We sell strength equipment for use at home, and customers with little floor space ask for one dumbbell that replaces a rack of six. We need an adjustable dumbbell with a cradle that holds the weights not in use.

1. It gives 10, 15, 20, 30, 40 and 50 lb, each within 3%.
2. The user changes the weight by hand while the dumbbell rests in its cradle, without tools or loose parts. Each control takes 5 to 15 N. Going from lightest to heaviest takes at most 20 seconds.
3. Unused weights stay upright in the cradle. The handle finds its way back when lowered 4 mm off along its length or 10 mm off across it.
4. The grip is 28 to 36 mm thick, with at least 95 mm clear for the hand. In the cradle, fingers need 35 mm under the grip.
5. At 50 lb the dumbbell is at most 430 mm long and 200 mm across. With its cradle it fits a shelf space of 480 x 250 mm.
6. It will be set down hard, but not dropped. Whatever holds the weights must carry eight times their weight.
7. No weight may come loose in use, in any position, even if a control is knocked.
8. At 50 lb no weight hangs more than 3 mm out of line.
9. It lasts ten years of daily use indoors, resists sweat and does not mark floors.
10. We expect to sell 20,000 a year.

The maker is a general metal and plastics manufacturer with machining, presswork, welding, casting, moulding and finishing in house or nearby, and the usual suppliers of forgings, extrusions, rubber, springs and fasteners.

## Design

**What the six weights ask for**

The handle alone weighs 10 lb. Each end then needs two plates of 2.5 lb and three of 5 lb, which give 15, 20, 30, 40 and 50 lb in turn.

A full stack is 20 lb, or 9.07 kg, and pulls on its innermost joint with 89 N. Eight times that is 712 N; I size the latch for 900 N. The stack's centre lies about 70 mm outside the head, so the joint also carries 89 x 0.070 = 6 N m at rest.

**Holding five plates without loose parts**

| Option | At the brief's limits | Result |
|---|---|---|
| Discs on a threaded bar with screw collars | Both collars come off at every change | Fails need 2 |
| Selector shaft through the grip, with notched discs | On a 60 mm disc, 0.3 mm of play rocks a 178 mm plate by 0.9 mm; the shaft needs an interlock once lifted | Possible, but looser |
| Each plate hooked to its inner neighbour by an upright dovetail, with its own latch | The same play over a 149 mm dovetail rocks it by 0.36 mm; each latch needs an interlock once lifted | Chosen |

The dovetail is wide at the top and narrow at the foot. It stops plates from parting or tipping, and leaves one motion free: the inner tongue can rise out of the outer plate's socket. An open latch therefore leaves its plate, and all beyond it, in the cradle.

The flanks taper by 4 degrees a side. At a friction of 0.15 the friction angle is 8.5 degrees, so a wedged taper would lock and lift unwanted plates. The tongue therefore stands on the groove's end, with 0.1 mm of play at each flank.

**One plate thickness for two weights**

A bare steel disc of 178 mm would be 11.6 mm thick at 5 lb but only 5.8 mm at 2.5 lb, too thin for a 7 mm dovetail. I use a plastic shell of one size with a steel core inside, so every plate takes the same latch.

The depth adds up to 10.5 mm for socket and lever, 10 mm of core and 2 mm of wall: 22.5 mm, at a pitch of 23 mm. The loaded length is 2 x (59.5 + 11 + 5 x 23 + 7) = 385 mm.

The heavy core fills the shell. Its two 5 mm sheets weigh 0.0211 m² x 0.010 m x 7,850 = 1.65 kg. The light core is a 38 mm strip of the same sheet, and ribs in the light shell carry the rim's load to it.

**A latch that snaps open or shut**

A flat lever turns about the plate's axis, so its button follows the rim. A bent finger swings through 14 degrees into a notch in the neighbour's tongue, its loaded edge at least 6 mm past the flank. The ledge under it starts as a 3.5 degree spiral, which draws up a plate that stands low, and ends as an arc about the pivot, so the load does not turn the lever back.

At 900 N the finger bears on the zinc with 900 / (2.5 x 5.3) = 68 MPa. The lever's stem bends in its plane at 900 x 25.6 / 100 = 230 MPa. The finger's offset adds twist, and I estimate 520 MPa in all, so the lever is hardened C45.

A ball detent would hold the two ends but could leave the lever between them. I use a hairpin spring that passes dead centre at half throw and drives the lever to one stop or the other, unless friction holds it within an estimated 1.5 degrees of dead centre. It pushes with 23 N at an arm of 32.5 mm, so the button at 85 mm needs 23 x 32.5 / 85 = 8.8 N before friction.

**Grip and heads**

The grip is 32 mm across, with 105 mm between its flared collars. Each end has a 20 mm square stub pressed into a steel head, which stops it turning. An M10 screw and thick washer pull the head against the collar; the stub ends 0.3 mm short of the washer, so the clamp acts on the head.

At ten times the weight the stack bends this joint with about 70 N m. Over the collar's 18.75 mm radius that is 3.7 kN on the screw, or 64 MPa.

**Finding the way back into the cradle**

Along the bar, the head's 2 mm chamfer, the socket's 2 mm chamfer and the 0.5 mm gap catch an error of 4.5 mm. Across it, the tongue's 21 mm nose enters a 45 mm mouth, which allows 12 mm each way.

A dovetail in each end wall of the cradle holds the outermost tongue, and each parked plate holds the next. A plain pocket's mouth would be only 33.6 mm wide and leave the nose (33.6 - 21) / 2 = 6.3 mm each way at 50 lb, 3.7 mm too little. The mouth therefore flares to 21 + 2 x (10 + 3) = 47 mm, which allows for a stack 3 mm out of line. Its sides lean 30 degrees, as the nose's do. The wells rest on the base's floor. Between them the tray lies 39 mm below the grip.

**Pieces and how they are made**

At 200,000 plates a year, dies and moulds pay for every plate part.

| Piece | Material | Process | What it asks of the shape |
|---|---|---|---|
| Handle | Steel C45 | Turned, knurled, squares milled, tapped, chrome plated | Drill deeper than thread |
| Head | Mild steel S235 | Laser cut, turned, broached, drilled, powder coated | Rounded corners in the square, bare seats |
| Tongues, socket | Zinc | Die cast, painted | Draft, cored backs, a slide for the groove, bare flanks and ledges |
| Core sheets | Mild steel S235 | Blanked and pierced | Holes and webs no smaller than 5 mm |
| Levers | Steel C45 | Progressive die, hardened, blackened | Bend radius 1.5 times the thickness |
| Shells, lids | ABS | Injection moulded | Slot open to the lid's seam, so no slide |
| Button | Yellow ABS | Injection moulded | Cored from below |
| Cradle top, base | ABS | Injection moulded | Parted at the widest line |
| Detent spring | Spring steel | Wound from 1.8 mm wire | One spring for both hands |

Bought: M10 x 25 button-head screws, thick washers, M5 countersunk screws, tapping screws and self-adhesive feet.

**Order of assembly**

1. Screw the cradle's top to its base and stick on the feet.
2. For each plate, lay the lever on the socket's pivot, then add the two core sheets, the shell and the tongue. Three screws clamp tongue, core and socket.
3. Hook in the spring, screw on the lid and press on the button.
4. Load the cradle from the outermost plates inward.
5. Press the heads onto the handle, tighten their screws, fit their tongues and lower the handle in.

**Check against the brief**

1. Weights: to be tested. I estimate 22.8 kg at 50 lb against 22.68, and every setting within 1%.
2. Changing: no tools or loose parts, met. Thumb force is estimated at 9.6 to 11 N with friction, and more where the latch must draw up a low plate; force and the 20 seconds are to be tested.
3. Return: across the bar, the 12 mm up to 40 lb leaves 2 mm for the stack's play. At 50 lb the flared pockets give (47 - 21) / 2 = 13 mm, which leaves 3 mm; both to be tested. Along the bar the chamfers catch 4.5 mm at nominal sizes, but barely over 4 mm at 50 lb, where the rim's 2.5 mm chamfer meets a plain end wall about 1.8 mm away. That wall's top edge needs a chamfer too; to be tested with the parked plates' play. Plates parked upright: held by the end-wall dovetails; to be tested, as the flare shortens their hold from 40 to 26 mm.
4. Grip: met, 32 mm thick, 105 mm clear, 39 mm under the grip and 36 mm under the collars.
5. Size: met, 385 mm long and 178 mm across; the cradle takes 428 x 221 mm.
6. Strength: the latch is sized for 900 N against 712; to be tested.
7. Coming loose: missed. The latch holds in every position and a short nudge springs back, but the buttons have no second lock. A full push past dead centre, about 10 mm, opens one in the hand. A lever left near dead centre could also lift its plate half latched. Before release each latch needs a second lock that lets no plate rise half latched and keeps the lever shut off the cradle, even if the detent spring breaks; to be tested. Its catch on the lever, its room beside the socket and the way the cradle frees it have still to be worked out, and the model doesn't have it.
8. Line: to be tested. The joints' play adds up along the chain, to an estimated 2 mm at the outermost plate.
9. Life: to be tested, above all the spring, whose wire works close to its limit. Chrome guards the grip against sweat, and feet under the cradle keep it off the floor. Sweat can also run in at the buttons, where blackening alone protects the levers poorly and the spring is bare; both need a rust-proof coating, still to be chosen.
10. Volume: the processes above suit it, but capacity isn't shown. 20,000 a year take 200,000 sockets and 400,000 core sheets; cycle times and the number of cavities have to be worked out.

Other weak spots are the light shells' ribs, 1.0 mm at their tips, and the lip of the cradle's seam, 0.85 mm at its edge; both need care in moulding. The plates stand midway between feet 168 mm apart, so the base's sag under a hard set-down must be tested too.

design.py (build123d, millimetres) builds the pieces and their assembly, and ends with product, the parts list, where each made piece names the folder of its shop programs. Its other words: bodies: what moves as one, the first standing still; joins: how the copies of a body hold; joints: a tree, each at 0 in the pose drawn; stops: copies that meet at the end of a range; springs: their two ends; order: each copy with the way it comes from, and how far; show: about six seconds of the product at work; yearly: how many are made in a year; spec: the ratings, loads, sizes and flows of such a product.

FILE: design.py
"""Adjustable dumbbell, 10 to 50 lb: dovetailed plates with a slide latch each, in a cradle."""
from functools import cache
from math import cos, dist, radians, sin, sqrt, tan

from build123d import *


# Handle and heads
GRIP_D, KNURL_L, NECK_D, COLLAR_D, COLLAR_L, COLLAR_LAND = 32, 92, 31.4, 37.5, 7, 1
HEAD_GAP, HEAD_D, HEAD_T, HEAD_CHAMFER = 119, 160, 11, 1
STUB_W, STUB_CORNER, STUB_L, STUB_CHAMFER, STUB_PRESS = 20, 3, 6.5, 0.5, 0.04  # a square press fit
RECESS_D, RECESS_DEPTH, HEAD_LEAD = 29, 4.2, 2
BOLT_D, BOLT_L, BOLT_HEAD = 10, 25, (17.5, 5.5)  # ISO 7380 M10
WASHER_BORE, WASHER_D, WASHER_T = 10.5, 28, 4  # DIN 6340 M10
BOLT_TAP_DRILL, BOLT_TAP_DEPTH, BOLT_DRILL_DEPTH, CENTRE_D = 8.5, 26, 30, 11.5

# Plates: X runs across, Y up and Z outward from the inner face; angles rise from the horizontal
PLATES, LIGHT_PLATES, PITCH, PLATE_T = 5, 2, 23, 22.5
PLATE_R, BAND_R, RIM_CORNER, RIM_EDGE = 89, 80, 2.5, 1.2
BAND, SHOULDERS, STRIP = (10, 54.5), (4, 60.5), (11.2, 53.2)
MARKS, MARK_L, MARK_H = ((11.2, 13.5), (47.7, 49.3)), 9, 0.4
GAP = PITCH - PLATE_T
FIRST_X = HEAD_GAP / 2 + HEAD_T + GAP
WALL, RIM_WALL, LIP, DRAFT, PLAY, LID_PLAY = 2, 2.5, 1.3, 1, 0.2, 0.3
RIM_LEAD, LEAD_SHIFT = 2.5, 5  # a chamfer under each plate steers it past its parked neighbour
SHEET_T, CORE_INSET, CORE_CORNER, LIGHT_CORE_W = 5, 3.3, (32, 62), 38  # strip rolled to +-0.1, which holds mass and pitch
FLOOR_Z = PLATE_T - WALL
CORE_Z = FLOOR_Z - 2 * SHEET_T
RIB_T, RIB_H, RIB_FOCUS, RIB_ANGLES = 1.2, 9.5, -80, range(-32, 32, 8)  # in the light shells
LID_SCREWS, LID_SCREW, LID_POST_D, LID_CUP_D = [(-36.5, 70.5), (36.5, 70.5), (0, -74)], (2.9, 9.5), 6, 6.6
LID_FLAT = 0.6  # at the lid's lowest edge; it keeps the gate's scar off the shell's rebate
LID_GATE = (0, LIP + LID_PLAY + LID_FLAT - PLATE_R, 0)

# Dovetail
TONGUE_W, TONGUE_H, FLANK, FLANK_R, TAPER = 45, 7, 30, 0.6, 4
TONGUE_FOOT, NOSE_W, NOSE_ANGLE, FACE_SLOPE, TONGUE_HOLLOW = -60, 21, 30, 0.6, 2
SOCKET_RAIL, CAP_L, CAP_SLOPE, BADGE_D, BADGE_DEPTH = 8, 6.5, 3, 10, 0.4
SOCKET_END, GROOVE_PLAY, GATE_W = 4, 0.1, 12  # flanks, ledges and pivot are masked from the paint
MOUTH_LEAD = 2  # a chamfer on the rails' tips
SCREWS = [(0, 67), (0, 0), (0, -47)]
HEAD_SCREWS, PEGS, PEG_D, PEG_L, PEG_HOLE = [(-13, 69), (13, 69), SCREWS[-1]], [(0, 28), (0, -28)], 6, 4, 6.1
SCREW_D, SCREW_HOLE, SCREW_Z, PLATE_SCREW_L, HEAD_SCREW_L = 5, 5.6, 5.5, 20, 12  # ISO 10642 M5
CSK = 2.24  # ISO 10642: head diameter over thread diameter
TAP_DRILL, TAP_DEPTH, DRILL_DEPTH = 4.2, 7.7, 8.9
SPIGOT_D, SPIGOT_L, SPIGOT_LEAD, SPIGOT_HOLE, BOSS_D = 10, 9.2, 0.6, 10.6, 14

# Latch
OPEN, THROW, SLOT_W, STEM_W = 24.5, 14, 3.2, 15.5
LEVER_T, LEVER_PLAY, PIVOT_D, PIVOT_HOLE, HUB_R, BEND_R = 2.5, 0.2, 14, 14.1, 13, 3.75
FINGER_ANGLE, FINGER_R, FINGER_W, FINGER_L = 60, 47, 12, 7.1
LEDGE_PLAY, RAMP, RAMP_DROP = 0.3, (52, 70), 0.9  # the ledge's lead-in climbs at 3.5 degrees
TAIL_R, TAIL_ANGLES = (59, 76), (194, 234)  # the counterweight
TIP_W, TIP_R, TIP_LEAD, BUTTON_GRIP = 10, 84.8, 0.5, 0.02  # at the mouth of the button's tapered socket
BARB, BARB_AT = 0.15, 2.5  # on both edges of the tip; they bite into the button
LEVER_Z = CORE_Z - LEVER_PLAY - LEVER_T
LEVER_EDGE = -BEND_R - LEVER_T - 2
SEAM_Z = LEVER_Z + LEVER_T / 2
# A hairpin spring pushes the lever's eye away from the socket's. They pass dead centre at half throw,
# so the lever snaps against one stop or the other and takes 9 to 11 N at the button to leave it
DEAD_ANGLE, ANCHOR_R, EYE_R, EYE_D, EAR_W = 235, 54, 65, 3, 7.5
SPRING_WIRE, SPRING_TURNS, SPRING_PITCH, SPRING_LEG, SPRING_BEND, SPRING_HOOK = 1.8, 1.5, 1.9, 12, 3.6, 0.8
SPRING_Z, SPRING_TOP, SPRING_PRELOAD = WALL + 0.1 + SPRING_WIRE / 2, CORE_Z - 0.3, 16  # wound 16 degrees, it pushes with 23 N
BUTTON_L, BUTTON_W, BUTTON_CORNER, BUTTON_FOOT_L = 24, 15.5, 3, 19
BUTTON_FOOT, BUTTON_WAIST, BUTTON_TOP = 80.4, 83.5, 87
FLUTES, FLUTE_PITCH, FLUTE_R, FLUTE_DEPTH = 11, 1.7, 1.5, 0.2

# Cradle: heights count from the handle's axis. A ring is (height, corner x, corner y, waist y, end x)
CRADLE_WALL, FOOT_D, FOOT_H, FEET = 2.5, 20, 3, (292, 168)
SOLE_Z = -PLATE_R - 2 * CRADLE_WALL
AXIS_Z = FOOT_H - SOLE_Z
CROWN, CREASE, SEAM = (-10, 187.5, 95, 68, 199), (-35, 198, 109, 101.5, 208), (-62, 204.5, 110.5, 102.5, 214)
CREASE_SAG, DECK_MID, DECK_END = 10.5, -33.5, (190, -16)
SOLE, LEG_X, KNEE, FACET_X = (SOLE_Z, 176, 97.5, 75, 193), 129, (104, 91.5), (165, 161)
WELL_X = (HEAD_GAP / 2 - 1, FIRST_X + PLATES * PITCH)
END_PLAY, END_ROOM = 0.6, 2  # round the outermost tongues
MOUTH_W, MOUTH_Z = 47, -17  # just under the deck; it catches a nose 10 mm off on a stack 3 mm out of line
WELL_FLARE, TRAY_Z, DISH_D, DISH_DEPTH = 25, -55, 98, 1.2
POSTS = [(x, side * y) for x, y in ((-165, 74), (0, 60), (165, 74)) for side in (-1, 1)]
POST_Z, POST_D, CRADLE_SCREW, CRADLE_CUP_D = -68, 7.2, (3.5, 13), 9
STEP_H, STEP_LEAN, SPRUE_ROOM = 2.5, 0.6, 10  # the stepped seam, and a hole under the top's sprue

ON_BASE = (Align.CENTER, Align.CENTER, Align.MIN)
HANGING = (Align.CENTER, Align.CENTER, Align.MAX)


def polar(r, angle, aside=0):
    a = radians(angle)
    return r * cos(a) - aside * sin(a), r * sin(a) + aside * cos(a)


ANCHOR, EYE = polar(ANCHOR_R, DEAD_ANGLE), polar(EYE_R, DEAD_ANGLE - THROW / 2)
SPRING_SPAN = dist(ANCHOR, EYE) + EYE_D - SPRING_WIRE


def prism(sketch, z0, z1, taper=0):
    """The sketch drawn up or down from z0 to z1, narrowing by the taper."""
    with BuildPart() as part:
        extrude(sketch, abs(z1 - z0), dir=(0, 0, 1), taper=taper)
    return Pos(0, 0, z0) * (part.part if z1 > z0 else part.part.mirror(Plane.XY))


def pocket(sketch, z0, z1, taper=2 * DRAFT, radius=1):
    """A hollow from z0 to z1, with draft and a rounded floor."""
    with BuildPart() as part:
        add(prism(sketch, z0, z1, taper))
        fillet(part.edges().group_by(Axis.Z)[-1 if z1 > z0 else 0], radius)
    return part.part


def pins(points, d, z0, z1, taper=DRAFT):
    """A round boss or core pin at each point, d across at z0."""
    with BuildPart() as part:
        with Locations(*[Plane((x, y, z0), z_dir=(0, 0, z1 - z0)) for x, y in points]):
            if taper:
                Cone(d / 2, d / 2 - abs(z1 - z0) * tan(radians(taper)), abs(z1 - z0), align=ON_BASE)
            else:
                Cylinder(d / 2, abs(z1 - z0), align=ON_BASE)
    return part.part


def sector(r0, r1, a0, a1):
    with BuildSketch() as sketch:
        Polygon((0, 0), polar(2 * r1, a0), polar(2 * r1, a1), align=None)
        Circle(r1, mode=Mode.INTERSECT)
        Circle(r0, mode=Mode.SUBTRACT)
    return sketch.sketch


def plate_outline(inset=0):
    """A disc with a sunken band on each shoulder."""
    with BuildSketch() as sketch:
        with BuildLine():
            lower = CenterArc((0, 0), PLATE_R, -90, 90 + SHOULDERS[0])
            band = CenterArc((0, 0), BAND_R, BAND[0], BAND[1] - BAND[0])
            upper = CenterArc((0, 0), PLATE_R, SHOULDERS[1], 90 - SHOULDERS[1])
            Line(lower @ 1, band @ 0)
            Line(band @ 1, upper @ 0)
            mirror(about=Plane.YZ)
        make_face()
        if inset:
            offset(amount=-inset, kind=Kind.INTERSECTION)
        fillet([v for v in sketch.vertices() if abs(v.X) > 1], RIM_CORNER)
    return sketch.sketch


def wedge(wider, foot, top=PLATE_R + 5):
    """The outline of the tongue's root, wider by so much a side."""
    low, high = (TONGUE_W / 2 + wider - (PLATE_R - y) * tan(radians(TAPER)) for y in (foot, top))
    with BuildSketch() as sketch:
        Polygon((-low, foot), (low, foot), (high, top), (-high, top), align=None)
    return sketch.sketch


def tongue_face(play=0):
    return Plane((0, PLATE_R, TONGUE_H + play), x_dir=(1, 0, 0), z_dir=(0, -tan(radians(FACE_SLOPE)), 1))


def dovetail(play=0, top=PLATE_R + 5, deeper=0):
    """The tongue's body on z = 0, with play at its flanks and face; deeper moves its face and foot out."""
    high, foot = TONGUE_H + play + deeper + 2, TONGUE_FOOT - deeper
    with BuildPart() as part:
        add(prism(wedge(high * tan(radians(FLANK)) + play, foot - high, top + high), high, 0, FLANK))
        split(bisect_by=tongue_face(max(play, deeper)), keep=Keep.BOTTOM)
        fillet(part.faces().sort_by(Axis.Z)[-1].edges().sort_by(SortBy.LENGTH)[-2:], FLANK_R)
        split(bisect_by=Plane((0, foot, 0), z_dir=(0, 1, tan(radians(DRAFT)))), keep=Keep.TOP)
    return part.part


def groove(top=PLATE_R + 5):
    """The socket's groove. Its end stops the tongue, and is relieved for the scar of the tongue's gate."""
    with BuildPart() as part:
        add(dovetail(GROOVE_PLAY, top))
        with Locations((0, TONGUE_FOOT)):
            Box(GATE_W + 2, 1.2, TONGUE_H, align=ON_BASE)
        split(bisect_by=tongue_face(GROOVE_PLAY), keep=Keep.BOTTOM)
    return Pos(0, 0, -GAP) * part.part


def mouth_lead():
    """What the chamfer takes off the socket's mouth."""
    with BuildPart() as part:
        with BuildSketch(Plane.XZ):
            Polygon((PLATE_R - MOUTH_LEAD - 1, -1), (PLATE_R + 1, -1), (PLATE_R + 1, MOUTH_LEAD + 1), align=None)
        revolve(axis=Axis.Z, revolution_arc=180)
    return part.part


def finger_way(play):
    """The arc that the latch finger sweeps."""
    with BuildSketch() as sketch:
        add(sector(FINGER_R - play, FINGER_R + FINGER_W + 2 * play, RAMP[0], FINGER_ANGLE + THROW + 2))
        fillet(sketch.vertices(), 1)
    return sketch.sketch


def latch_notches():
    """Each ledge starts as a self-locking spiral that draws a low plate into line, and ends as an arc about the pivot."""
    ledge, (start, end) = FINGER_R - LEDGE_PLAY, RAMP
    with BuildSketch() as sketch:
        add(finger_way(LEDGE_PLAY))
        with BuildLine():
            ramp = ThreePointArc(polar(ledge, end), polar(ledge - RAMP_DROP / 2, (start + end) / 2), polar(ledge - RAMP_DROP, start))
            Polyline(ramp @ 1, polar(ledge + FINGER_W / 2, start), polar(ledge + FINGER_W / 2, end), ramp @ 0)
        make_face()
        mirror(about=Plane.YZ)
    return sketch.sketch


def stem_slot():
    with BuildSketch() as sketch:
        ends = [(BAND_R - 6, OPEN, -1), (BAND_R + 4, OPEN, -1), (BAND_R + 4, OPEN + THROW, 1), (BAND_R - 6, OPEN + THROW, 1)]
        Polygon(*[polar(r, angle, side * (STEM_W + 1) / 2) for r, angle, side in ends], align=None)
    return prism(sketch.sketch, SEAM_Z - SLOT_W / 2, SEAM_Z + SLOT_W / 2)


def right_hand(piece):
    return piece.mirror(Plane.YZ)


def ribs():
    """A fence on each side of the light core, and a fan of ribs that leads the rim's load to it."""
    fence = LIGHT_CORE_W / 2 + PLAY
    with BuildSketch() as sketch:
        with Locations((RIB_FOCUS, 0)), Locations(*[Rot(Z=angle) for angle in RIB_ANGLES]):
            Rectangle(PLATE_R - RIB_FOCUS, RIB_T, align=(Align.MIN, Align.CENTER))
        with Locations((fence, 0)):
            Rectangle(RIB_T, 2 * PLATE_R, align=(Align.MIN, Align.CENTER))
            Rectangle(2 * PLATE_R, 2 * PLATE_R, align=(Align.MAX, Align.CENTER), mode=Mode.SUBTRACT)
        fillet(sketch.vertices().group_by(Axis.X)[1].sort_by(Axis.Y)[1:-1], WALL / 4)
        mirror(about=Plane.YZ)
    return prism(sketch.sketch, FLOOR_Z, FLOOR_Z - RIB_H, 0.6)


@cache
def shell(ribbed):
    room = pocket(plate_outline(RIM_WALL), 0, FLOOR_Z, DRAFT, WALL / 4)
    lead = PLATE_R + LEAD_SHIFT - RIM_LEAD - PLATE_T * tan(radians(DRAFT))
    with BuildPart() as part:
        add(prism(plate_outline(), 0, PLATE_T, DRAFT))
        fillet(part.faces().sort_by(Axis.Z)[-1].edges(), RIM_EDGE)
        add(pins([(0, LEAD_SHIFT)], 2 * lead, PLATE_T, 0, -45), mode=Mode.INTERSECT)
        for mark in MARKS:
            add(prism(sector(BAND_R - 1, BAND_R + MARK_H, *mark), SEAM_Z, SEAM_Z + MARK_L, DRAFT))
        add(room - ribs() if ribbed else room, mode=Mode.SUBTRACT)
        add(prism(plate_outline(LIP), 0, WALL, DRAFT), mode=Mode.SUBTRACT)  # rebate for the lid
        # Openings for the lid's strip, the stem, the socket and the tongue's cap
        add(prism(sector(BAND_R - 5, BAND_R + 1, *STRIP), 0, SEAM_Z, DRAFT), mode=Mode.SUBTRACT)
        add(stem_slot(), mode=Mode.SUBTRACT)
        add(prism(wedge(SOCKET_RAIL + 2 * PLAY, 0), 0, CORE_Z + PLAY, DRAFT), mode=Mode.SUBTRACT)
        with BuildSketch(mode=Mode.PRIVATE) as cap:
            add(wedge(PLAY, 0))
            Circle(PLATE_R - CORE_INSET, mode=Mode.SUBTRACT)
        add(prism(cap.sketch, PLATE_T, PLATE_T - CAP_L - PLAY, DRAFT), mode=Mode.SUBTRACT)
        add(pins(SCREWS, BOSS_D + 2 * PLAY, PLATE_T, FLOOR_Z), mode=Mode.SUBTRACT)
        # Posts for the lid's screws
        add(pins(LID_SCREWS, LID_POST_D, CORE_Z, FLOOR_Z, -DRAFT))
        add(pins(LID_SCREWS, 0.8 * LID_SCREW[0], CORE_Z, FLOOR_Z, 0.6), mode=Mode.SUBTRACT)
    return part.part


def make_left_shell():
    return shell(ribbed=False)


def make_right_shell():
    return right_hand(make_left_shell())


def make_left_light_shell():
    return shell(ribbed=True)


def make_right_light_shell():
    return right_hand(make_left_light_shell())


@cache
def make_left_lid():
    with BuildPart() as part:
        add(prism(plate_outline(LIP + LID_PLAY), 0, WALL, DRAFT))
        split(bisect_by=Plane(LID_GATE, z_dir=(0, 1, -tan(radians(DRAFT)))), keep=Keep.TOP)
        add(prism(wedge(SOCKET_RAIL + LID_PLAY, TONGUE_FOOT - SOCKET_END - LID_PLAY), 0, WALL), mode=Mode.SUBTRACT)
        add(prism(finger_way(1), 0, WALL), mode=Mode.SUBTRACT)
        add(prism(sector(BAND_R - RIM_WALL, BAND_R, STRIP[0] + 0.3, STRIP[1] - 0.3), 0, SEAM_Z - PLAY, DRAFT))
        add(stem_slot(), mode=Mode.SUBTRACT)
        # Cups that sink the screws' heads
        add(pins(LID_SCREWS, LID_CUP_D + 1.5 * WALL, WALL, CORE_Z))
        add(pins(LID_SCREWS, LID_CUP_D, 0, CORE_Z - WALL), mode=Mode.SUBTRACT)
        add(pins(LID_SCREWS, LID_SCREW[0] + 0.6, 0, CORE_Z, 0), mode=Mode.SUBTRACT)
    return part.part


def make_right_lid():
    return right_hand(make_left_lid())


@cache
def make_heavy_core():
    x, y = CORE_CORNER
    with BuildPart() as part:
        with BuildSketch() as sketch:
            add(plate_outline(CORE_INSET))
            with Locations((x, y), (-x - PLATE_R, y)):  # room for the upper posts
                Rectangle(PLATE_R, PLATE_R, align=Align.MIN, mode=Mode.SUBTRACT)
            fillet([v for v in sketch.vertices() if v.Y > y - 0.01 and abs(v.X) > 1], SHEET_T / 2)
            for points, d in ((SCREWS, SPIGOT_HOLE), (LID_SCREWS[-1:], LID_POST_D + 1.5)):
                with Locations(*points):
                    Circle(d / 2, mode=Mode.SUBTRACT)
        extrude(amount=SHEET_T)
    return part.part


def make_light_core():
    """The heavy core's middle, from rim to rim."""
    with BuildPart() as part:
        add(make_heavy_core())
        Box(LIGHT_CORE_W, 2 * PLATE_R, SHEET_T, align=ON_BASE, mode=Mode.INTERSECT)
        fillet([e for e in part.edges().filter_by(Axis.Z) if abs(e.center().X) > SPIGOT_HOLE], SHEET_T / 2)
    return part.part


def ears(wider=0):
    with BuildSketch() as sketch, Locations((0, ANCHOR[1])):
        SlotCenterToCenter(-2 * ANCHOR[0], EAR_W + 2 * wider)
    return sketch.sketch


def spring_room():
    """Under each ear, for the spring's leg."""
    return prism(ears(1) - wedge(SOCKET_RAIL, TONGUE_FOOT), 0, LEVER_Z, 2 * DRAFT)


def make_socket():
    relief_z = LEVER_Z - LEVER_PLAY
    with BuildPart() as part:
        add(prism(wedge(SOCKET_RAIL, TONGUE_FOOT - SOCKET_END), 0, CORE_Z, DRAFT))
        add(prism(ears(), 0, CORE_Z, DRAFT))
        add(pins([ANCHOR, (-ANCHOR[0], ANCHOR[1])], EYE_D, LEVER_Z, CORE_Z, -2 * DRAFT), mode=Mode.SUBTRACT)
        add(pins([(0, 0)], 2 * PLATE_R, 0, CORE_Z), mode=Mode.INTERSECT)
        add([groove(), mouth_lead(), spring_room()], mode=Mode.SUBTRACT)
        # Room for a left or a right lever, whose edges stop it at both ends, and windows for its finger
        with BuildSketch(mode=Mode.PRIVATE) as room:
            with Locations(Rot(Z=OPEN), Rot(Z=OPEN + THROW)):
                Rectangle(PLATE_R + STEM_W, STEM_W + 0.1)
            mirror(about=Plane.YZ)
            Circle(HUB_R + 1)
        add(prism(room.sketch, CORE_Z, relief_z, DRAFT), mode=Mode.SUBTRACT)
        window = prism(finger_way(1), CORE_Z, 0, DRAFT)
        add([window, right_hand(window)], mode=Mode.SUBTRACT)
        # Tapped spigots pass through the core; the middle one's shoulder is the lever's pivot and takes its screw's pull
        add(pins([(0, 0)], PIVOT_D, relief_z, CORE_Z, 0.6))
        add(pins(SCREWS, SPIGOT_D, CORE_Z, CORE_Z + SPIGOT_L, 0.6))
        chamfer(part.edges().group_by(Axis.Z)[-1], SPIGOT_LEAD)
        add(pins(SCREWS, SCREW_D, 0, FLOOR_Z, 0), mode=Mode.SUBTRACT)
    return part.part


def tongue_hollow(radius, solid_r, bosses):
    """Cores out the tongue's back round its bosses; the flanks stay solid from the latch notches up to solid_r."""
    notch = FINGER_ANGLE + THROW + 5
    with BuildPart() as part:
        with BuildSketch() as sketch:
            add(wedge(-WALL, TONGUE_FOOT + 3))
            Circle(radius, mode=Mode.INTERSECT)
            for start in (0, 180 - notch):
                add(sector(FINGER_R - 5, solid_r, start, start + notch), mode=Mode.SUBTRACT)
            fillet(sketch.vertices(), 1.5)
        extrude(amount=TONGUE_HOLLOW, taper=3 * DRAFT)
        add(pins(bosses, BOSS_D + PLAY, TONGUE_HOLLOW, 0), mode=Mode.SUBTRACT)
        fillet(part.edges().group_by(Axis.Z)[-1], 1)
    return part.part


def tongue(cap, hollow, screws, boss_z):
    """A dovetail tongue with a tapered nose and a latch notch in each flank; cap is the section that reaches back over the rim."""
    with BuildPart() as part:
        with BuildSketch(Plane.XZ):
            Polygon(*cap, align=None)
        revolve(axis=Axis.Z, revolution_arc=180)
        add(prism(wedge(0, 0), 0, -HEAD_T, DRAFT), mode=Mode.INTERSECT)
        add(dovetail())
        for side in (-1, 1):
            split(bisect_by=Plane((side * NOSE_W / 2, TONGUE_FOOT, 0), z_dir=(-side, tan(radians(NOSE_ANGLE)), tan(radians(2 * DRAFT)))))
        add(pins([(0, 0)], 2 * PLATE_R, TONGUE_H + 1, -HEAD_T), mode=Mode.INTERSECT)
        add(prism(latch_notches(), 0, TONGUE_H, DRAFT), mode=Mode.SUBTRACT)
        add(pins(screws, BOSS_D, TONGUE_HOLLOW, boss_z))
        add(hollow, mode=Mode.SUBTRACT)
        with Locations(*[(x, y, SCREW_Z) for x, y in screws]):
            CounterSinkHole(SCREW_D / 2, CSK * SCREW_D / 2, counter_sink_angle=90)
        add(pins(screws, SCREW_HOLE, SCREW_Z, boss_z), mode=Mode.SUBTRACT)
        add(badge(), mode=Mode.SUBTRACT)
    return part.part


def badge(length=2):
    """The round field for the weight on each cap."""
    return pins([(0, 0)], BADGE_D, PLATE_R - BADGE_DEPTH - PLAY, PLATE_R + length, -3 * DRAFT).rotate(Axis.X, -90)

def make_tongue():
    under, over = PLATE_R - CORE_INSET + 2 * PLAY, PLATE_R + 1
    hollow = tongue_hollow(under - 1, FINGER_R + FINGER_W + 3, SCREWS)
    return tongue([(under, 0), (under + PLAY, -CAP_L), (over, -CAP_L), (over, 0)], hollow, SCREWS, -WALL)


def cap_hollow():
    """Cores out the head's thick cap from the tongue's face."""
    with BuildSketch() as sketch:
        SlotArc(Edge.make_circle((HEAD_D / 2 + PLATE_R) / 2, start_angle=78, end_angle=102), 4)
    return pocket(sketch.sketch, TONGUE_H + 1, WALL - CAP_L)

def make_head_tongue():
    under = HEAD_D / 2 + PLAY
    cap = [(under, 0), (under + PLAY, -CAP_L - CAP_SLOPE), (PLATE_R, 1 - CAP_L), (PLATE_R + 1, 0)]
    with BuildPart() as part:
        add(tongue(cap, tongue_hollow(under - HEAD_LEAD - 1, PLATE_R, HEAD_SCREWS + PEGS), HEAD_SCREWS, 0))
        add(cap_hollow(), mode=Mode.SUBTRACT)
        # Pegs take the shear off the screws, and a hole leaves the head screw open to a key
        add(pins(PEGS, PEG_D, 0, -PEG_L))
        add(pins([(0, 0)], BOLT_HEAD[0] + 1.5, 0, TONGUE_H, 2 * DRAFT), mode=Mode.SUBTRACT)
    return part.part


def lever_outline(finger_end):
    """The lever in the flat, its finger along +Y as far as finger_end. The tail balances it, so that no drop turns it."""
    reach, stem = FINGER_R + FINGER_W, OPEN - FINGER_ANGLE
    with BuildSketch() as sketch:
        Circle(HUB_R)
        with Locations(Rot(Z=stem)):
            Rectangle(BUTTON_FOOT, STEM_W, align=(Align.MIN, Align.CENTER))
            Rectangle(TAIL_R[0] + 1, STEM_W, align=(Align.MAX, Align.CENTER))
        add(sector(*TAIL_R, *[angle - FINGER_ANGLE for angle in TAIL_ANGLES]))
        Polygon((FINGER_R, finger_end), (FINGER_R, LEVER_EDGE), polar(FINGER_R + 1, stem), (reach, reach * tan(radians(stem))), (reach, finger_end), align=None)
        fillet([v for v in sketch.vertices() if abs(v.Y - finger_end) > 0.01], LEVER_T / 2)
        half = TIP_W / 2
        edge = [(BAND_R, half), (TIP_R - BARB_AT, half), (TIP_R - BARB_AT, half + BARB), (TIP_R - 2 * TIP_LEAD, half), (TIP_R, half - TIP_LEAD)]
        Polygon(*[polar(r, stem, -y) for r, y in edge], *[polar(r, stem, y) for r, y in edge[::-1]], align=None)
        Circle(PIVOT_HOLE / 2, mode=Mode.SUBTRACT)
        with Locations(polar(EYE_R, DEAD_ANGLE - THROW / 2 - FINGER_ANGLE)):
            Circle(EYE_D / 2, mode=Mode.SUBTRACT)
    return sketch.sketch


@cache
def make_left_lever():
    outer = BEND_R + LEVER_T
    with BuildPart() as part:
        add(prism(lever_outline(-outer), 0, LEVER_T))
        with BuildSketch(Plane.YZ.offset(FINGER_R)):
            with Locations((-outer, -BEND_R)):
                add(sector(BEND_R, outer, 0, 90))
            with Locations((0, -BEND_R)):
                Rectangle(LEVER_T, FINGER_L - BEND_R, align=Align.MAX)
        extrude(amount=FINGER_W)
    return part.part


def make_right_lever():
    return right_hand(make_left_lever())


def make_button():
    """Z runs outward along the stem from the button's widest line."""
    top, foot, tip = (r - BUTTON_WAIST for r in (BUTTON_TOP, BUTTON_FOOT, TIP_R))
    with BuildPart() as part:
        with BuildSketch(Plane.XY.offset(foot)):
            RectangleRounded(BUTTON_FOOT_L, BUTTON_W - 0.5, BUTTON_CORNER)
        with BuildSketch() as waist:
            RectangleRounded(BUTTON_L, BUTTON_W, BUTTON_CORNER)
        loft(ruled=True)
        extrude(waist.sketch, top, taper=3 * DRAFT)
        fillet(part.faces().sort_by(Axis.Z)[-1].edges(), 1.5)
        with BuildSketch(Plane.XZ), Locations((0, top + FLUTE_R - FLUTE_DEPTH)), GridLocations(FLUTE_PITCH, 0, FLUTES, 1):
            Circle(FLUTE_R)
        extrude(amount=BUTTON_W, both=True, mode=Mode.SUBTRACT)
        # A hollow round a tight socket with a funnel; its boss sits on the stem's shoulders
        with BuildSketch(Plane.XY.offset(foot)):
            RectangleRounded(BUTTON_FOOT_L - 2.4, BUTTON_W - 2 * WALL, 1.5)
        extrude(amount=top - foot - WALL, taper=DRAFT, mode=Mode.SUBTRACT)
        with BuildSketch(mode=Mode.PRIVATE) as boss:
            RectangleRounded(TIP_W + 4, LEVER_T + 3.2, 1)
        add(prism(boss.sketch, top - WALL, foot, DRAFT))
        with BuildSketch(Plane.XY.offset(foot)):
            Rectangle(TIP_W - BUTTON_GRIP, LEVER_T - BUTTON_GRIP)
        extrude(amount=tip - foot, taper=0.55, mode=Mode.SUBTRACT)
        chamfer(part.faces().group_by(Axis.Z)[0].sort_by(SortBy.AREA)[0].inner_wires()[0].edges(), TIP_LEAD)
    return part.part


def handle_profile():
    """Radius and length from the knurl's end to the collar's face."""
    collar = HEAD_GAP / 2
    return [(GRIP_D / 2, KNURL_L / 2), (NECK_D / 2, KNURL_L / 2 + 0.7), (NECK_D / 2, collar - COLLAR_L),
            (COLLAR_D / 2, collar - COLLAR_LAND), (COLLAR_D / 2, collar)]


def make_handle():  # the knurl is drawn smooth
    """The raised middle of the grip is diamond-knurled; a square stub at each end is pressed into a head and keys it."""
    with BuildPart() as part:
        with BuildSketch(Plane.XZ):
            Polygon((0, 0), (GRIP_D / 2, 0), *handle_profile(), (0, HEAD_GAP / 2), align=None)
        revolve(axis=Axis.Z)
        with BuildSketch(Plane.XY.offset(HEAD_GAP / 2)):
            RectangleRounded(STUB_W + STUB_PRESS, STUB_W + STUB_PRESS, STUB_CORNER)
        extrude(amount=STUB_L)
        chamfer(part.edges().group_by(Axis.Z)[-1], STUB_CHAMFER)
        with Locations((0, 0, HEAD_GAP / 2 + STUB_L)):
            CounterSinkHole(BOLT_D / 2, CENTRE_D / 2, BOLT_TAP_DEPTH, 60)
            Hole(BOLT_TAP_DRILL / 2, BOLT_DRILL_DEPTH)
        mirror(about=Plane.XY)
    return part.part


def make_head():
    with BuildPart() as part:
        Cylinder(HEAD_D / 2, HEAD_T, align=ON_BASE)
        chamfer(part.edges().group_by(Axis.Z)[0], HEAD_CHAMFER)
        chamfer(part.edges().group_by(Axis.Z)[-1], HEAD_LEAD)
        with BuildSketch():
            RectangleRounded(STUB_W, STUB_W, STUB_CORNER)
        extrude(amount=HEAD_T, mode=Mode.SUBTRACT)
        with Locations((0, 0, HEAD_T)):
            Hole(RECESS_D / 2, RECESS_DEPTH)
            with Locations(*HEAD_SCREWS):
                Hole(SCREW_D / 2, TAP_DEPTH)
                Hole(TAP_DRILL / 2, DRILL_DEPTH)
            with Locations(*PEGS):
                Hole(PEG_HOLE / 2, PEG_L + 1)
    return part.part


def ring(z, x, y, waist, end, inset=0, sag=0):
    """The cradle's outline at one height: waisted sides and bowed ends."""
    x, y, waist, end = x - inset, y - inset, waist - inset, end - inset
    with BuildLine() as line:
        for s in (1, -1):
            ThreePointArc((-s * x, -s * y, z), (0, -s * waist, z - sag), (s * x, -s * y, z))
            ThreePointArc((s * x, -s * y, z), (s * end, 0, z), (s * x, s * y, z))
    return line.wire()


def seam_step(inset, height, lean=STEP_LEAN):
    """What lies within the step that keeps the top's wall in line with the base's."""
    return Solid.make_loft([ring(*SEAM, inset), Pos(0, 0, height) * ring(*SEAM, inset + lean)], ruled=True)


def hull(inset=0):
    """The cradle top's outer form, under its saddle-shaped deck."""
    drop, (x, z) = Pos(0, 0, -inset / 3), DECK_END
    radius = (x**2 + (z - DECK_MID) ** 2) / (2 * (z - DECK_MID))
    with BuildPart() as part:
        add(Solid.make_loft([ring(*SEAM, inset), drop * ring(*CREASE, inset, CREASE_SAG), drop * ring(*CROWN, inset)], ruled=True))
        with BuildSketch(Plane.XZ), Locations((0, DECK_MID + radius)):
            Circle(radius + inset)
        extrude(amount=2 * SEAM[2], both=True, mode=Mode.SUBTRACT)
    return part.part


def end_pocket(grow=0):
    """The dovetail for an outermost tongue. Its mouth flares at the nose's own angle."""
    lean = radians(NOSE_ANGLE)
    point = MOUTH_Z - MOUTH_W / 2 / tan(lean) - grow / sin(lean)
    with BuildPart() as part:
        add(dovetail(END_PLAY + grow / cos(radians(FLANK)), 0, END_ROOM + grow))
        with BuildSketch(mode=Mode.PRIVATE) as mouth:
            Polygon((0, point), (-point * tan(lean), 0), (point * tan(lean), 0), align=None)
        add(prism(mouth.sketch, 0, TONGUE_H + END_ROOM + grow))
        split(bisect_by=tongue_face(END_ROOM + grow), keep=Keep.BOTTOM)
    return part.part


@cache
def wells(grow=0):
    """The room for the plates and the outer tongues, with the dished tray between the heads."""
    r = PLATE_R + grow
    with BuildPart() as part:
        with BuildSketch(Plane.YZ):
            with BuildLine():
                (y, z), (lip_y, lip_z) = polar(r, -WELL_FLARE), polar(r, -WELL_FLARE, r / 2)
                ThreePointArc((-y, z), (0, -r), (y, z))
                Polyline((y, z), (lip_y, lip_z), (-lip_y, lip_z), (-y, z))
            make_face()
        extrude(amount=SEAM[4], both=True)
        with BuildSketch(Plane.XZ):
            inner, outer, low, lean = WELL_X[0] - grow, WELL_X[1] + grow, SOLE_Z, tan(radians(DRAFT))
            Polygon((0, 0), (0, TRAY_Z - grow), (inner - (TRAY_Z - low) * lean, TRAY_Z - grow), (inner, low), (outer, low), (outer - low * lean, 0), align=None)
            mirror(about=Plane.YZ)
        extrude(amount=2 * r, both=True, mode=Mode.INTERSECT)
        add(pins([(0, 0)], DISH_D + 2 * grow, TRAY_Z - grow, TRAY_Z - grow - DISH_DEPTH, 30))
        for side in (-1, 1):  # a dovetail in each end wall keeps the parked plates upright and in line
            at = Pos(0, 0, -AXIS_Z) * station(side, WELL_X[1] - GAP)
            add(at * end_pocket(grow))
    return part.part


def make_cradle_top():
    with BuildPart() as part:
        add(hull())
        add(hull(CRADLE_WALL) - wells(CRADLE_WALL), mode=Mode.SUBTRACT)
        add(seam_step(CRADLE_WALL / 2, STEP_H + PLAY) - wells(CRADLE_WALL), mode=Mode.SUBTRACT)
        add(wells(CRADLE_WALL).split(Plane.XY.offset(SEAM[0]), Keep.BOTTOM))
        add(pins(POSTS, POST_D, POST_Z, TRAY_Z + 10, -0.6))
        add(wells(), mode=Mode.SUBTRACT)
        add(pins(POSTS, 0.8 * CRADLE_SCREW[0], POST_Z, TRAY_Z + 10, 0.6) - wells(0.7 * CRADLE_WALL), mode=Mode.SUBTRACT)
    return part.part


def keel(inset=0):
    """The base's outer form: it falls from the seam to a waisted sole, with a facet beside each leg."""
    side = ring(*SEAM, inset).edges().sort_by(Axis.Y)[0]
    centre, radius = side.arc_center, side.radius
    upper = [(SEAM[1] - inset, SEAM[2] - inset), *[(x, -centre.Y - sqrt(radius**2 - x**2)) for x in FACET_X]]
    lower = [(SOLE[1] - inset, SOLE[2] - inset), (LEG_X, SOLE[2] - inset), (KNEE[0], KNEE[1] - inset)]
    wires = []
    for (z, _, _, waist, end), points in ((SEAM, upper), (SOLE, lower)):
        (x, y), (knee_x, knee_y) = points[0], points[-1]
        with BuildLine() as line:
            for s in (1, -1):
                Polyline(*[(-s * u, -s * v, z) for u, v in points])
                ThreePointArc((-s * knee_x, -s * knee_y, z), (0, -s * (waist - inset), z), (s * knee_x, -s * knee_y, z))
                Polyline(*[(s * u, -s * v, z) for u, v in reversed(points)])
                ThreePointArc((s * x, -s * y, z), (s * (end - inset), 0, z), (s * x, s * y, z))
        wires.append(line.wire())
    return Solid.make_loft(wires, ruled=True)


def make_cradle_base():
    with BuildPart() as part:
        add(keel())
        add(keel(1.25 * CRADLE_WALL).split(Plane.XY.offset(SOLE_Z + CRADLE_WALL)), mode=Mode.SUBTRACT)
        add(seam_step(CRADLE_WALL / 2 + PLAY, STEP_H) - seam_step(1.2 * CRADLE_WALL, STEP_H, -0.1))
        add(pins([(FIRST_X, 0)], SPRUE_ROOM, SOLE_Z + CRADLE_WALL, SOLE_Z), mode=Mode.SUBTRACT)
        # Cups for the screws
        add(pins(POSTS, CRADLE_CUP_D + 2 * WALL, SOLE_Z + CRADLE_WALL, POST_Z))
        add(pins(POSTS, CRADLE_CUP_D, SOLE_Z, POST_Z - CRADLE_WALL), mode=Mode.SUBTRACT)
        add(pins(POSTS, CRADLE_SCREW[0] + 0.8, SOLE_Z, POST_Z, 0), mode=Mode.SUBTRACT)
    return part.part


def make_spring():
    """A coil with two legs along Y, which winds tighter toward dead centre. The tips lean apart, and so hook into their eyes."""
    with BuildPart() as part:
        with BuildLine(mode=Mode.PRIVATE):
            coil = Helix(SPRING_PITCH, SPRING_TURNS * SPRING_PITCH, SPRING_SPAN / 2 - SPRING_HOOK, center=(0, SPRING_LEG, SPRING_Z))
            legs = [FilletPolyline(end, (end.X, 0, end.Z), (side * SPRING_SPAN / 2, 0, SPRING_TOP), radius=SPRING_BEND)
                    for end, side in ((coil @ 0, 1), (coil @ 1, -1))]
        for path in (coil, *legs):
            with BuildSketch(Plane(path @ 0, z_dir=(0, 1, 0))):
                Circle(SPRING_WIRE / 2)
            sweep(path=path, is_frenet=True)
    return part.part


def make_washer():
    with BuildPart() as part:
        Cylinder(WASHER_D / 2, WASHER_T, align=ON_BASE)
        Hole(WASHER_BORE / 2)
    return part.part


def make_head_screw():
    with BuildPart() as part:
        Cylinder(BOLT_D / 2, BOLT_L, align=HANGING)
        Cone(BOLT_HEAD[0] / 2, BOLT_D / 2, BOLT_HEAD[1], align=ON_BASE)
    return part.part


def make_countersunk_screw(d, length):
    with BuildPart() as part:
        Cylinder(d / 2, length, align=HANGING)
        Cone(d / 2, CSK * d / 2, (CSK - 1) * d / 2, align=HANGING)
        with BuildSketch():
            RegularPolygon(0.3 * d, 6, major_radius=False)
        extrude(amount=-0.4 * d, mode=Mode.SUBTRACT)
    return part.part


def make_tapping_screw(d, length):
    with BuildPart() as part:
        with BuildSketch(Plane.XZ):
            Polygon((0, -length), (0.1 * d, -length), (d / 2, 0.8 * d - length), (d / 2, 0), (0.95 * d, 0),
                    (0.95 * d, 0.5 * d), (0.6 * d, 0.83 * d), (0, 0.83 * d), align=None)
        revolve(axis=Axis.Z)
    return part.part


def make_foot():
    with BuildPart() as part:
        Cone(0.42 * FOOT_D, FOOT_D / 2, FOOT_H, align=HANGING)
    return part.part


def station(side, x):
    """The frame of a head or plate whose inner face is x from the middle; side is -1 on the left."""
    return Plane((side * x, 0, AXIS_Z), x_dir=(0, side, 0), z_dir=(side, 0, 0)).location


def on_plate(side, r, angle, z):
    x, y = polar(r, angle)
    return Vector(-side * x, y, z)


def spring_place(side):
    """Both hands take the same spring, its tips the other way round."""
    anchor, eye = (Vector(-side * x, y) for x, y in (ANCHOR, EYE))
    return Plane((anchor + eye) / 2, x_dir=(eye - anchor) * side, z_dir=(0, 0, 1)).location


def button_place(side):
    return Plane(on_plate(side, BUTTON_WAIST, OPEN, SEAM_Z), x_dir=on_plate(side, 1, OPEN + 90, 0), z_dir=on_plate(side, 1, OPEN, 0)).location


CRADLE = Pos(0, 0, AXIS_Z)
HEADS = [station(side, HEAD_GAP / 2) for side in (-1, 1)]
STACK = [(side, k, station(side, FIRST_X + k * PITCH)) for side in (-1, 1) for k in range(PLATES)]

if __name__ == "__main__":
    handle, head, head_tongue = make_handle(), make_head(), make_head_tongue()
    left_shell, left_lid, left_lever = make_left_shell(), make_left_lid(), make_left_lever()
    right_shell, right_lid, right_lever = make_right_shell(), make_right_lid(), make_right_lever()
    left_light_shell, right_light_shell = make_left_light_shell(), make_right_light_shell()
    heavy_core, light_core, plate_tongue, socket = make_heavy_core(), make_light_core(), make_tongue(), make_socket()
    button, spring, foot = make_button(), make_spring(), make_foot()
    washer, head_screw, plate_screw = make_washer(), make_head_screw(), make_countersunk_screw(SCREW_D, PLATE_SCREW_L)
    tongue_screw = make_countersunk_screw(SCREW_D, HEAD_SCREW_L)
    lid_screw, cradle_screw = make_tapping_screw(*LID_SCREW), make_tapping_screw(*CRADLE_SCREW)
    sheets, flip = (CORE_Z, CORE_Z + SHEET_T), Rot(X=180)
    assembly = Compound(children=[
        CRADLE * make_cradle_base(),  # Cradle base
        CRADLE * make_cradle_top(),  # Cradle top
        *[CRADLE * Pos(x, y, POST_Z - CRADLE_WALL) * flip * cradle_screw for x, y in POSTS],  # Cradle screw
        *[Pos(0, 0, FOOT_H) * at * foot for at in GridLocations(*FEET, 2, 2)],  # Foot
        station(1, 0) * handle,  # Handle
        *[at * head for at in HEADS],  # Head
        *[at * Pos(0, 0, HEAD_T - RECESS_DEPTH) * washer for at in HEADS],  # Washer
        *[at * Pos(0, 0, HEAD_T - RECESS_DEPTH + WASHER_T) * head_screw for at in HEADS],  # Head screw
        *[at * Pos(0, 0, HEAD_T) * head_tongue for at in HEADS],  # Head tongue
        *[at * Pos(x, y, HEAD_T + SCREW_Z) * tongue_screw for at in HEADS for x, y in HEAD_SCREWS],  # Tongue screw
        *[at * left_light_shell for side, k, at in STACK if side < 0 and k < LIGHT_PLATES],  # Left light shell
        *[at * right_light_shell for side, k, at in STACK if side > 0 and k < LIGHT_PLATES],  # Right light shell
        *[at * left_shell for side, k, at in STACK if side < 0 and k >= LIGHT_PLATES],  # Left shell
        *[at * right_shell for side, k, at in STACK if side > 0 and k >= LIGHT_PLATES],  # Right shell
        *[at * left_lid for side, k, at in STACK if side < 0],  # Left lid
        *[at * right_lid for side, k, at in STACK if side > 0],  # Right lid
        *[at * Pos(0, 0, z) * light_core for side, k, at in STACK if k < LIGHT_PLATES for z in sheets],  # Light core
        *[at * Pos(0, 0, z) * heavy_core for side, k, at in STACK if k >= LIGHT_PLATES for z in sheets],  # Heavy core
        *[at * socket for side, k, at in STACK],  # Socket
        *[at * Pos(0, 0, PLATE_T) * plate_tongue for side, k, at in STACK],  # Tongue
        *[at * Pos(x, y, PLATE_T + SCREW_Z) * plate_screw for side, k, at in STACK for x, y in SCREWS],  # Plate screw
        *[at * Pos(x, y, CORE_Z - WALL) * flip * lid_screw for side, k, at in STACK for x, y in LID_SCREWS],  # Lid screw
        *[at * Pos(0, 0, LEVER_Z) * Rot(Z=FINGER_ANGLE) * left_lever for side, k, at in STACK if side < 0],  # Left lever
        *[at * Pos(0, 0, LEVER_Z) * Rot(Z=-FINGER_ANGLE) * right_lever for side, k, at in STACK if side > 0],  # Right lever
        *[at * button_place(side) * button for side, k, at in STACK],  # Button
        *[at * spring_place(side) * spring for side, k, at in STACK],  # Detent spring
    ])

LIFT, UP = 170, [0, 0, 1]
HAND = {-1: "Left", 1: "Right"}


def copies(piece, count, group=1):
    """The names of the group-th set of so many copies."""
    return [f"{piece}-{count * (group - 1) + i + 1}" for i in range(count)]


def put(names, way, travel=40):
    return {"put": names, "from": list(way), "travel": travel}


bodies = {"cradle": ["Cradle base-1", "Cradle top-1"]}
joins, joints, stops, springs, loading = [], [], [], [], []

for side, k, at in reversed(STACK):
    n, tag = k + 1 + PLATES * (side > 0), f"{HAND[side].lower()} {k + 1}"
    lid, lever = (f"{HAND[side]} {piece}-{k + 1}" for piece in ("lid", "lever"))
    if k < LIGHT_PLATES:
        case, cores = f"{HAND[side]} light shell-{k + 1}", copies("Light core", 2, k + 1 + LIGHT_PLATES * (side > 0))
    else:
        case, cores = f"{HAND[side]} shell-{k + 1 - LIGHT_PLATES}", copies("Heavy core", 2, n - LIGHT_PLATES * (1 + (side > 0)))
    plate_screws, lid_screws = copies("Plate screw", len(SCREWS), n), copies("Lid screw", len(LID_SCREWS), n)
    outward, inward = [side, 0, 0], [-side, 0, 0]
    anchor, eye = (list((at * Pos(-side * x, y, SEAM_Z)).position) for x, y in (ANCHOR, EYE))
    bodies[f"plate {tag}"] = [case, lid, *cores, f"Socket-{n}", f"Tongue-{n}", *plate_screws, *lid_screws, f"Detent spring-{n}"]
    bodies[f"latch {tag}"] = [lever, f"Button-{n}"]
    joins.append([f"Button-{n}", lever, "press"])  # over the barbs
    lifted = {"lift": LIFT, **{f"lift {HAND[side].lower()} {i + 1}": LIFT for i in range(k)}}
    joints += [  # a plate slides in its outer neighbour's socket, and rises only when latched to its inner one
        {"name": f"lift {tag}", "type": "slide", "on": "cradle", "moves": f"plate {tag}", "at": list(at.position), "axis": UP,
         "range": [0, LIFT], "lifts_off": True, "after": lifted},
        {"name": f"latch {tag}", "type": "hinge", "on": f"plate {tag}", "moves": f"latch {tag}", "at": list((at * Pos(0, 0, SEAM_Z)).position),
         "axis": [-1, 0, 0], "range": [0, THROW], "holds_by": [f"Detent spring-{n}", lever]}]
    stops += [{"joint": f"latch {tag}", "at": end, "between": [lever, f"Socket-{n}"]} for end in (0, THROW)]
    springs.append({"copy": f"Detent spring-{n}", "from": [f"plate {tag}", anchor], "to": [f"latch {tag}", eye]})
    loading += [  # a plate is stacked on its socket's pivot and spigots; the spring is hooked in once that is screwed tight
        {"group": f"plate {tag}", "steps": [
            {"put": [f"Socket-{n}"]}, *[put([name], outward) for name in (lever, *cores, case, f"Tongue-{n}")], put(plate_screws, outward),
            put([f"Detent spring-{n}"], inward), put([lid], inward), put(lid_screws, inward), put([f"Button-{n}"], (0, *polar(1, 180 - OPEN)))]},
        put([f"@plate {tag}"], UP, LIFT)]

bodies["handle"] = ["Handle-1", *copies("Head", 2), *copies("Washer", 2), *copies("Head screw", 2), *copies("Head tongue", 2), *copies("Tongue screw", 2 * len(HEAD_SCREWS))]
joins += [["Handle-1", name, "press"] for name in copies("Head", 2)]
# The handle slides in the first plates' sockets and rests on their ends, clear of the cradle
joints.insert(0, {"name": "lift", "type": "slide", "on": "cradle", "moves": "handle", "at": [0, 0, AXIS_Z], "axis": UP, "range": [0, LIFT], "lifts_off": True})
head_steps = [put(names, (side, 0, 0)) for n, side in ((1, -1), (2, 1))
              for names in ([f"Head-{n}"], [f"Washer-{n}"], [f"Head screw-{n}"], [f"Head tongue-{n}"], copies("Tongue screw", len(HEAD_SCREWS), n))]


def both_ends(joint, plates, value):
    return {f"{joint} {hand} {k}": value for hand in ("left", "right") for k in plates}

def made(folder, material, finish, **more):
    return {"folder": folder, "material": material, "finish": finish, **more}


PLASTIC, PAINT = "#46464a plastic", "#46464a paint"
product = {
    "name": "Adjustable dumbbell with cradle",
    "yearly": 20000,
    "pieces": {
        "Cradle base": made("cradle_base", "ABS", PLASTIC),
        "Cradle top": made("cradle_top", "ABS", PLASTIC),
        "Handle": made("handle", "steel C45", "chrome"),
        "Head": made("head", "mild steel S235", PAINT),
        "Head tongue": made("head_tongue", "zinc", PAINT),
        "Tongue": made("tongue", "zinc", PAINT),
        "Socket": made("socket", "zinc", PAINT),
        "Left shell": made("left_shell", "ABS", PLASTIC),
        "Right shell": made("right_shell", "ABS", PLASTIC),
        "Left light shell": made("left_light_shell", "ABS", PLASTIC),
        "Right light shell": made("right_light_shell", "ABS", PLASTIC),
        "Left lid": made("left_lid", "ABS", PLASTIC),
        "Right lid": made("right_lid", "ABS", PLASTIC),
        "Light core": made("light_core", "mild steel S235", "blackened steel"),
        "Heavy core": made("heavy_core", "mild steel S235", "blackened steel"),
        "Left lever": made("left_lever", "steel C45", "blackened steel"),
        "Right lever": made("right_lever", "steel C45", "blackened steel"),
        "Button": made("button", "ABS", "#ffd21c plastic"),
        "Detent spring": made("detent_spring", "spring steel", "steel"),
        "Washer": {"bought": f"thick hardened washer DIN 6340 M{BOLT_D}", "material": "steel", "finish": "blackened steel", "grams": 17},
        # The three metric screws come with a thread-locking patch
        "Head screw": {"bought": f"ISO7380 M{BOLT_D}x{BOLT_L}"},
        "Tongue screw": {"bought": f"ISO10642 M{SCREW_D}x{HEAD_SCREW_L}"},
        "Plate screw": {"bought": f"ISO10642 M{SCREW_D}x{PLATE_SCREW_L}"},
        "Lid screw": {"bought": "TAPPING {}x{}".format(*LID_SCREW)},
        "Cradle screw": {"bought": "TAPPING {}x{}".format(*CRADLE_SCREW)},
        "Foot": {"bought": f"FOOT {FOOT_D}x{FOOT_H}"},
    },
    "bodies": bodies,
    "joins": joins + [[name, "Cradle base-1", "glue"] for name in copies("Foot", 4)],  # the feet are self-adhesive
    "joints": joints,
    "stops": stops,
    "springs": springs,
    "order": [
        {"put": ["Cradle base-1"]}, put(["Cradle top-1"], UP, LIFT),
        put(copies("Cradle screw", len(POSTS)), (0, 0, -1)), put(copies("Foot", 4), (0, 0, -1)),
        *loading,
        {"group": "handle", "steps": [{"put": ["Handle-1"]}, *head_steps]}, put(["@handle"], UP, LIFT)],
    "spec": {"size": [2 * SEAM[4], 2 * SEAM[2], AXIS_Z + PLATE_R], "grams": 23400,  # 50 lb and the cradle
             # Ten times the weight of one stack; it acts along the finger's radius, and only when the latch is shut
             "loads": [{"on": "Left lever-1", "newtons": 900, "way": [0, *polar(1, 180 - FINGER_ANGLE)],
                        "at": list((STACK[0][2] * Pos(on_plate(-1, FINGER_R, FINGER_ANGLE, TONGUE_H / 2))).position)}]},
    "show": [
        *[{"move": both_ends("latch", [k], THROW), "seconds": 0.6} for k in (1, 2, 3)],
        {"move": {"lift": LIFT, **both_ends("lift", (1, 2, 3), LIFT)}, "seconds": 2},
        {"move": {"lift": 0, **both_ends("lift", (1, 2, 3), 0)}, "seconds": 2},
        {"move": both_ends("latch", (1, 2, 3), 0), "seconds": 0.6}],
}
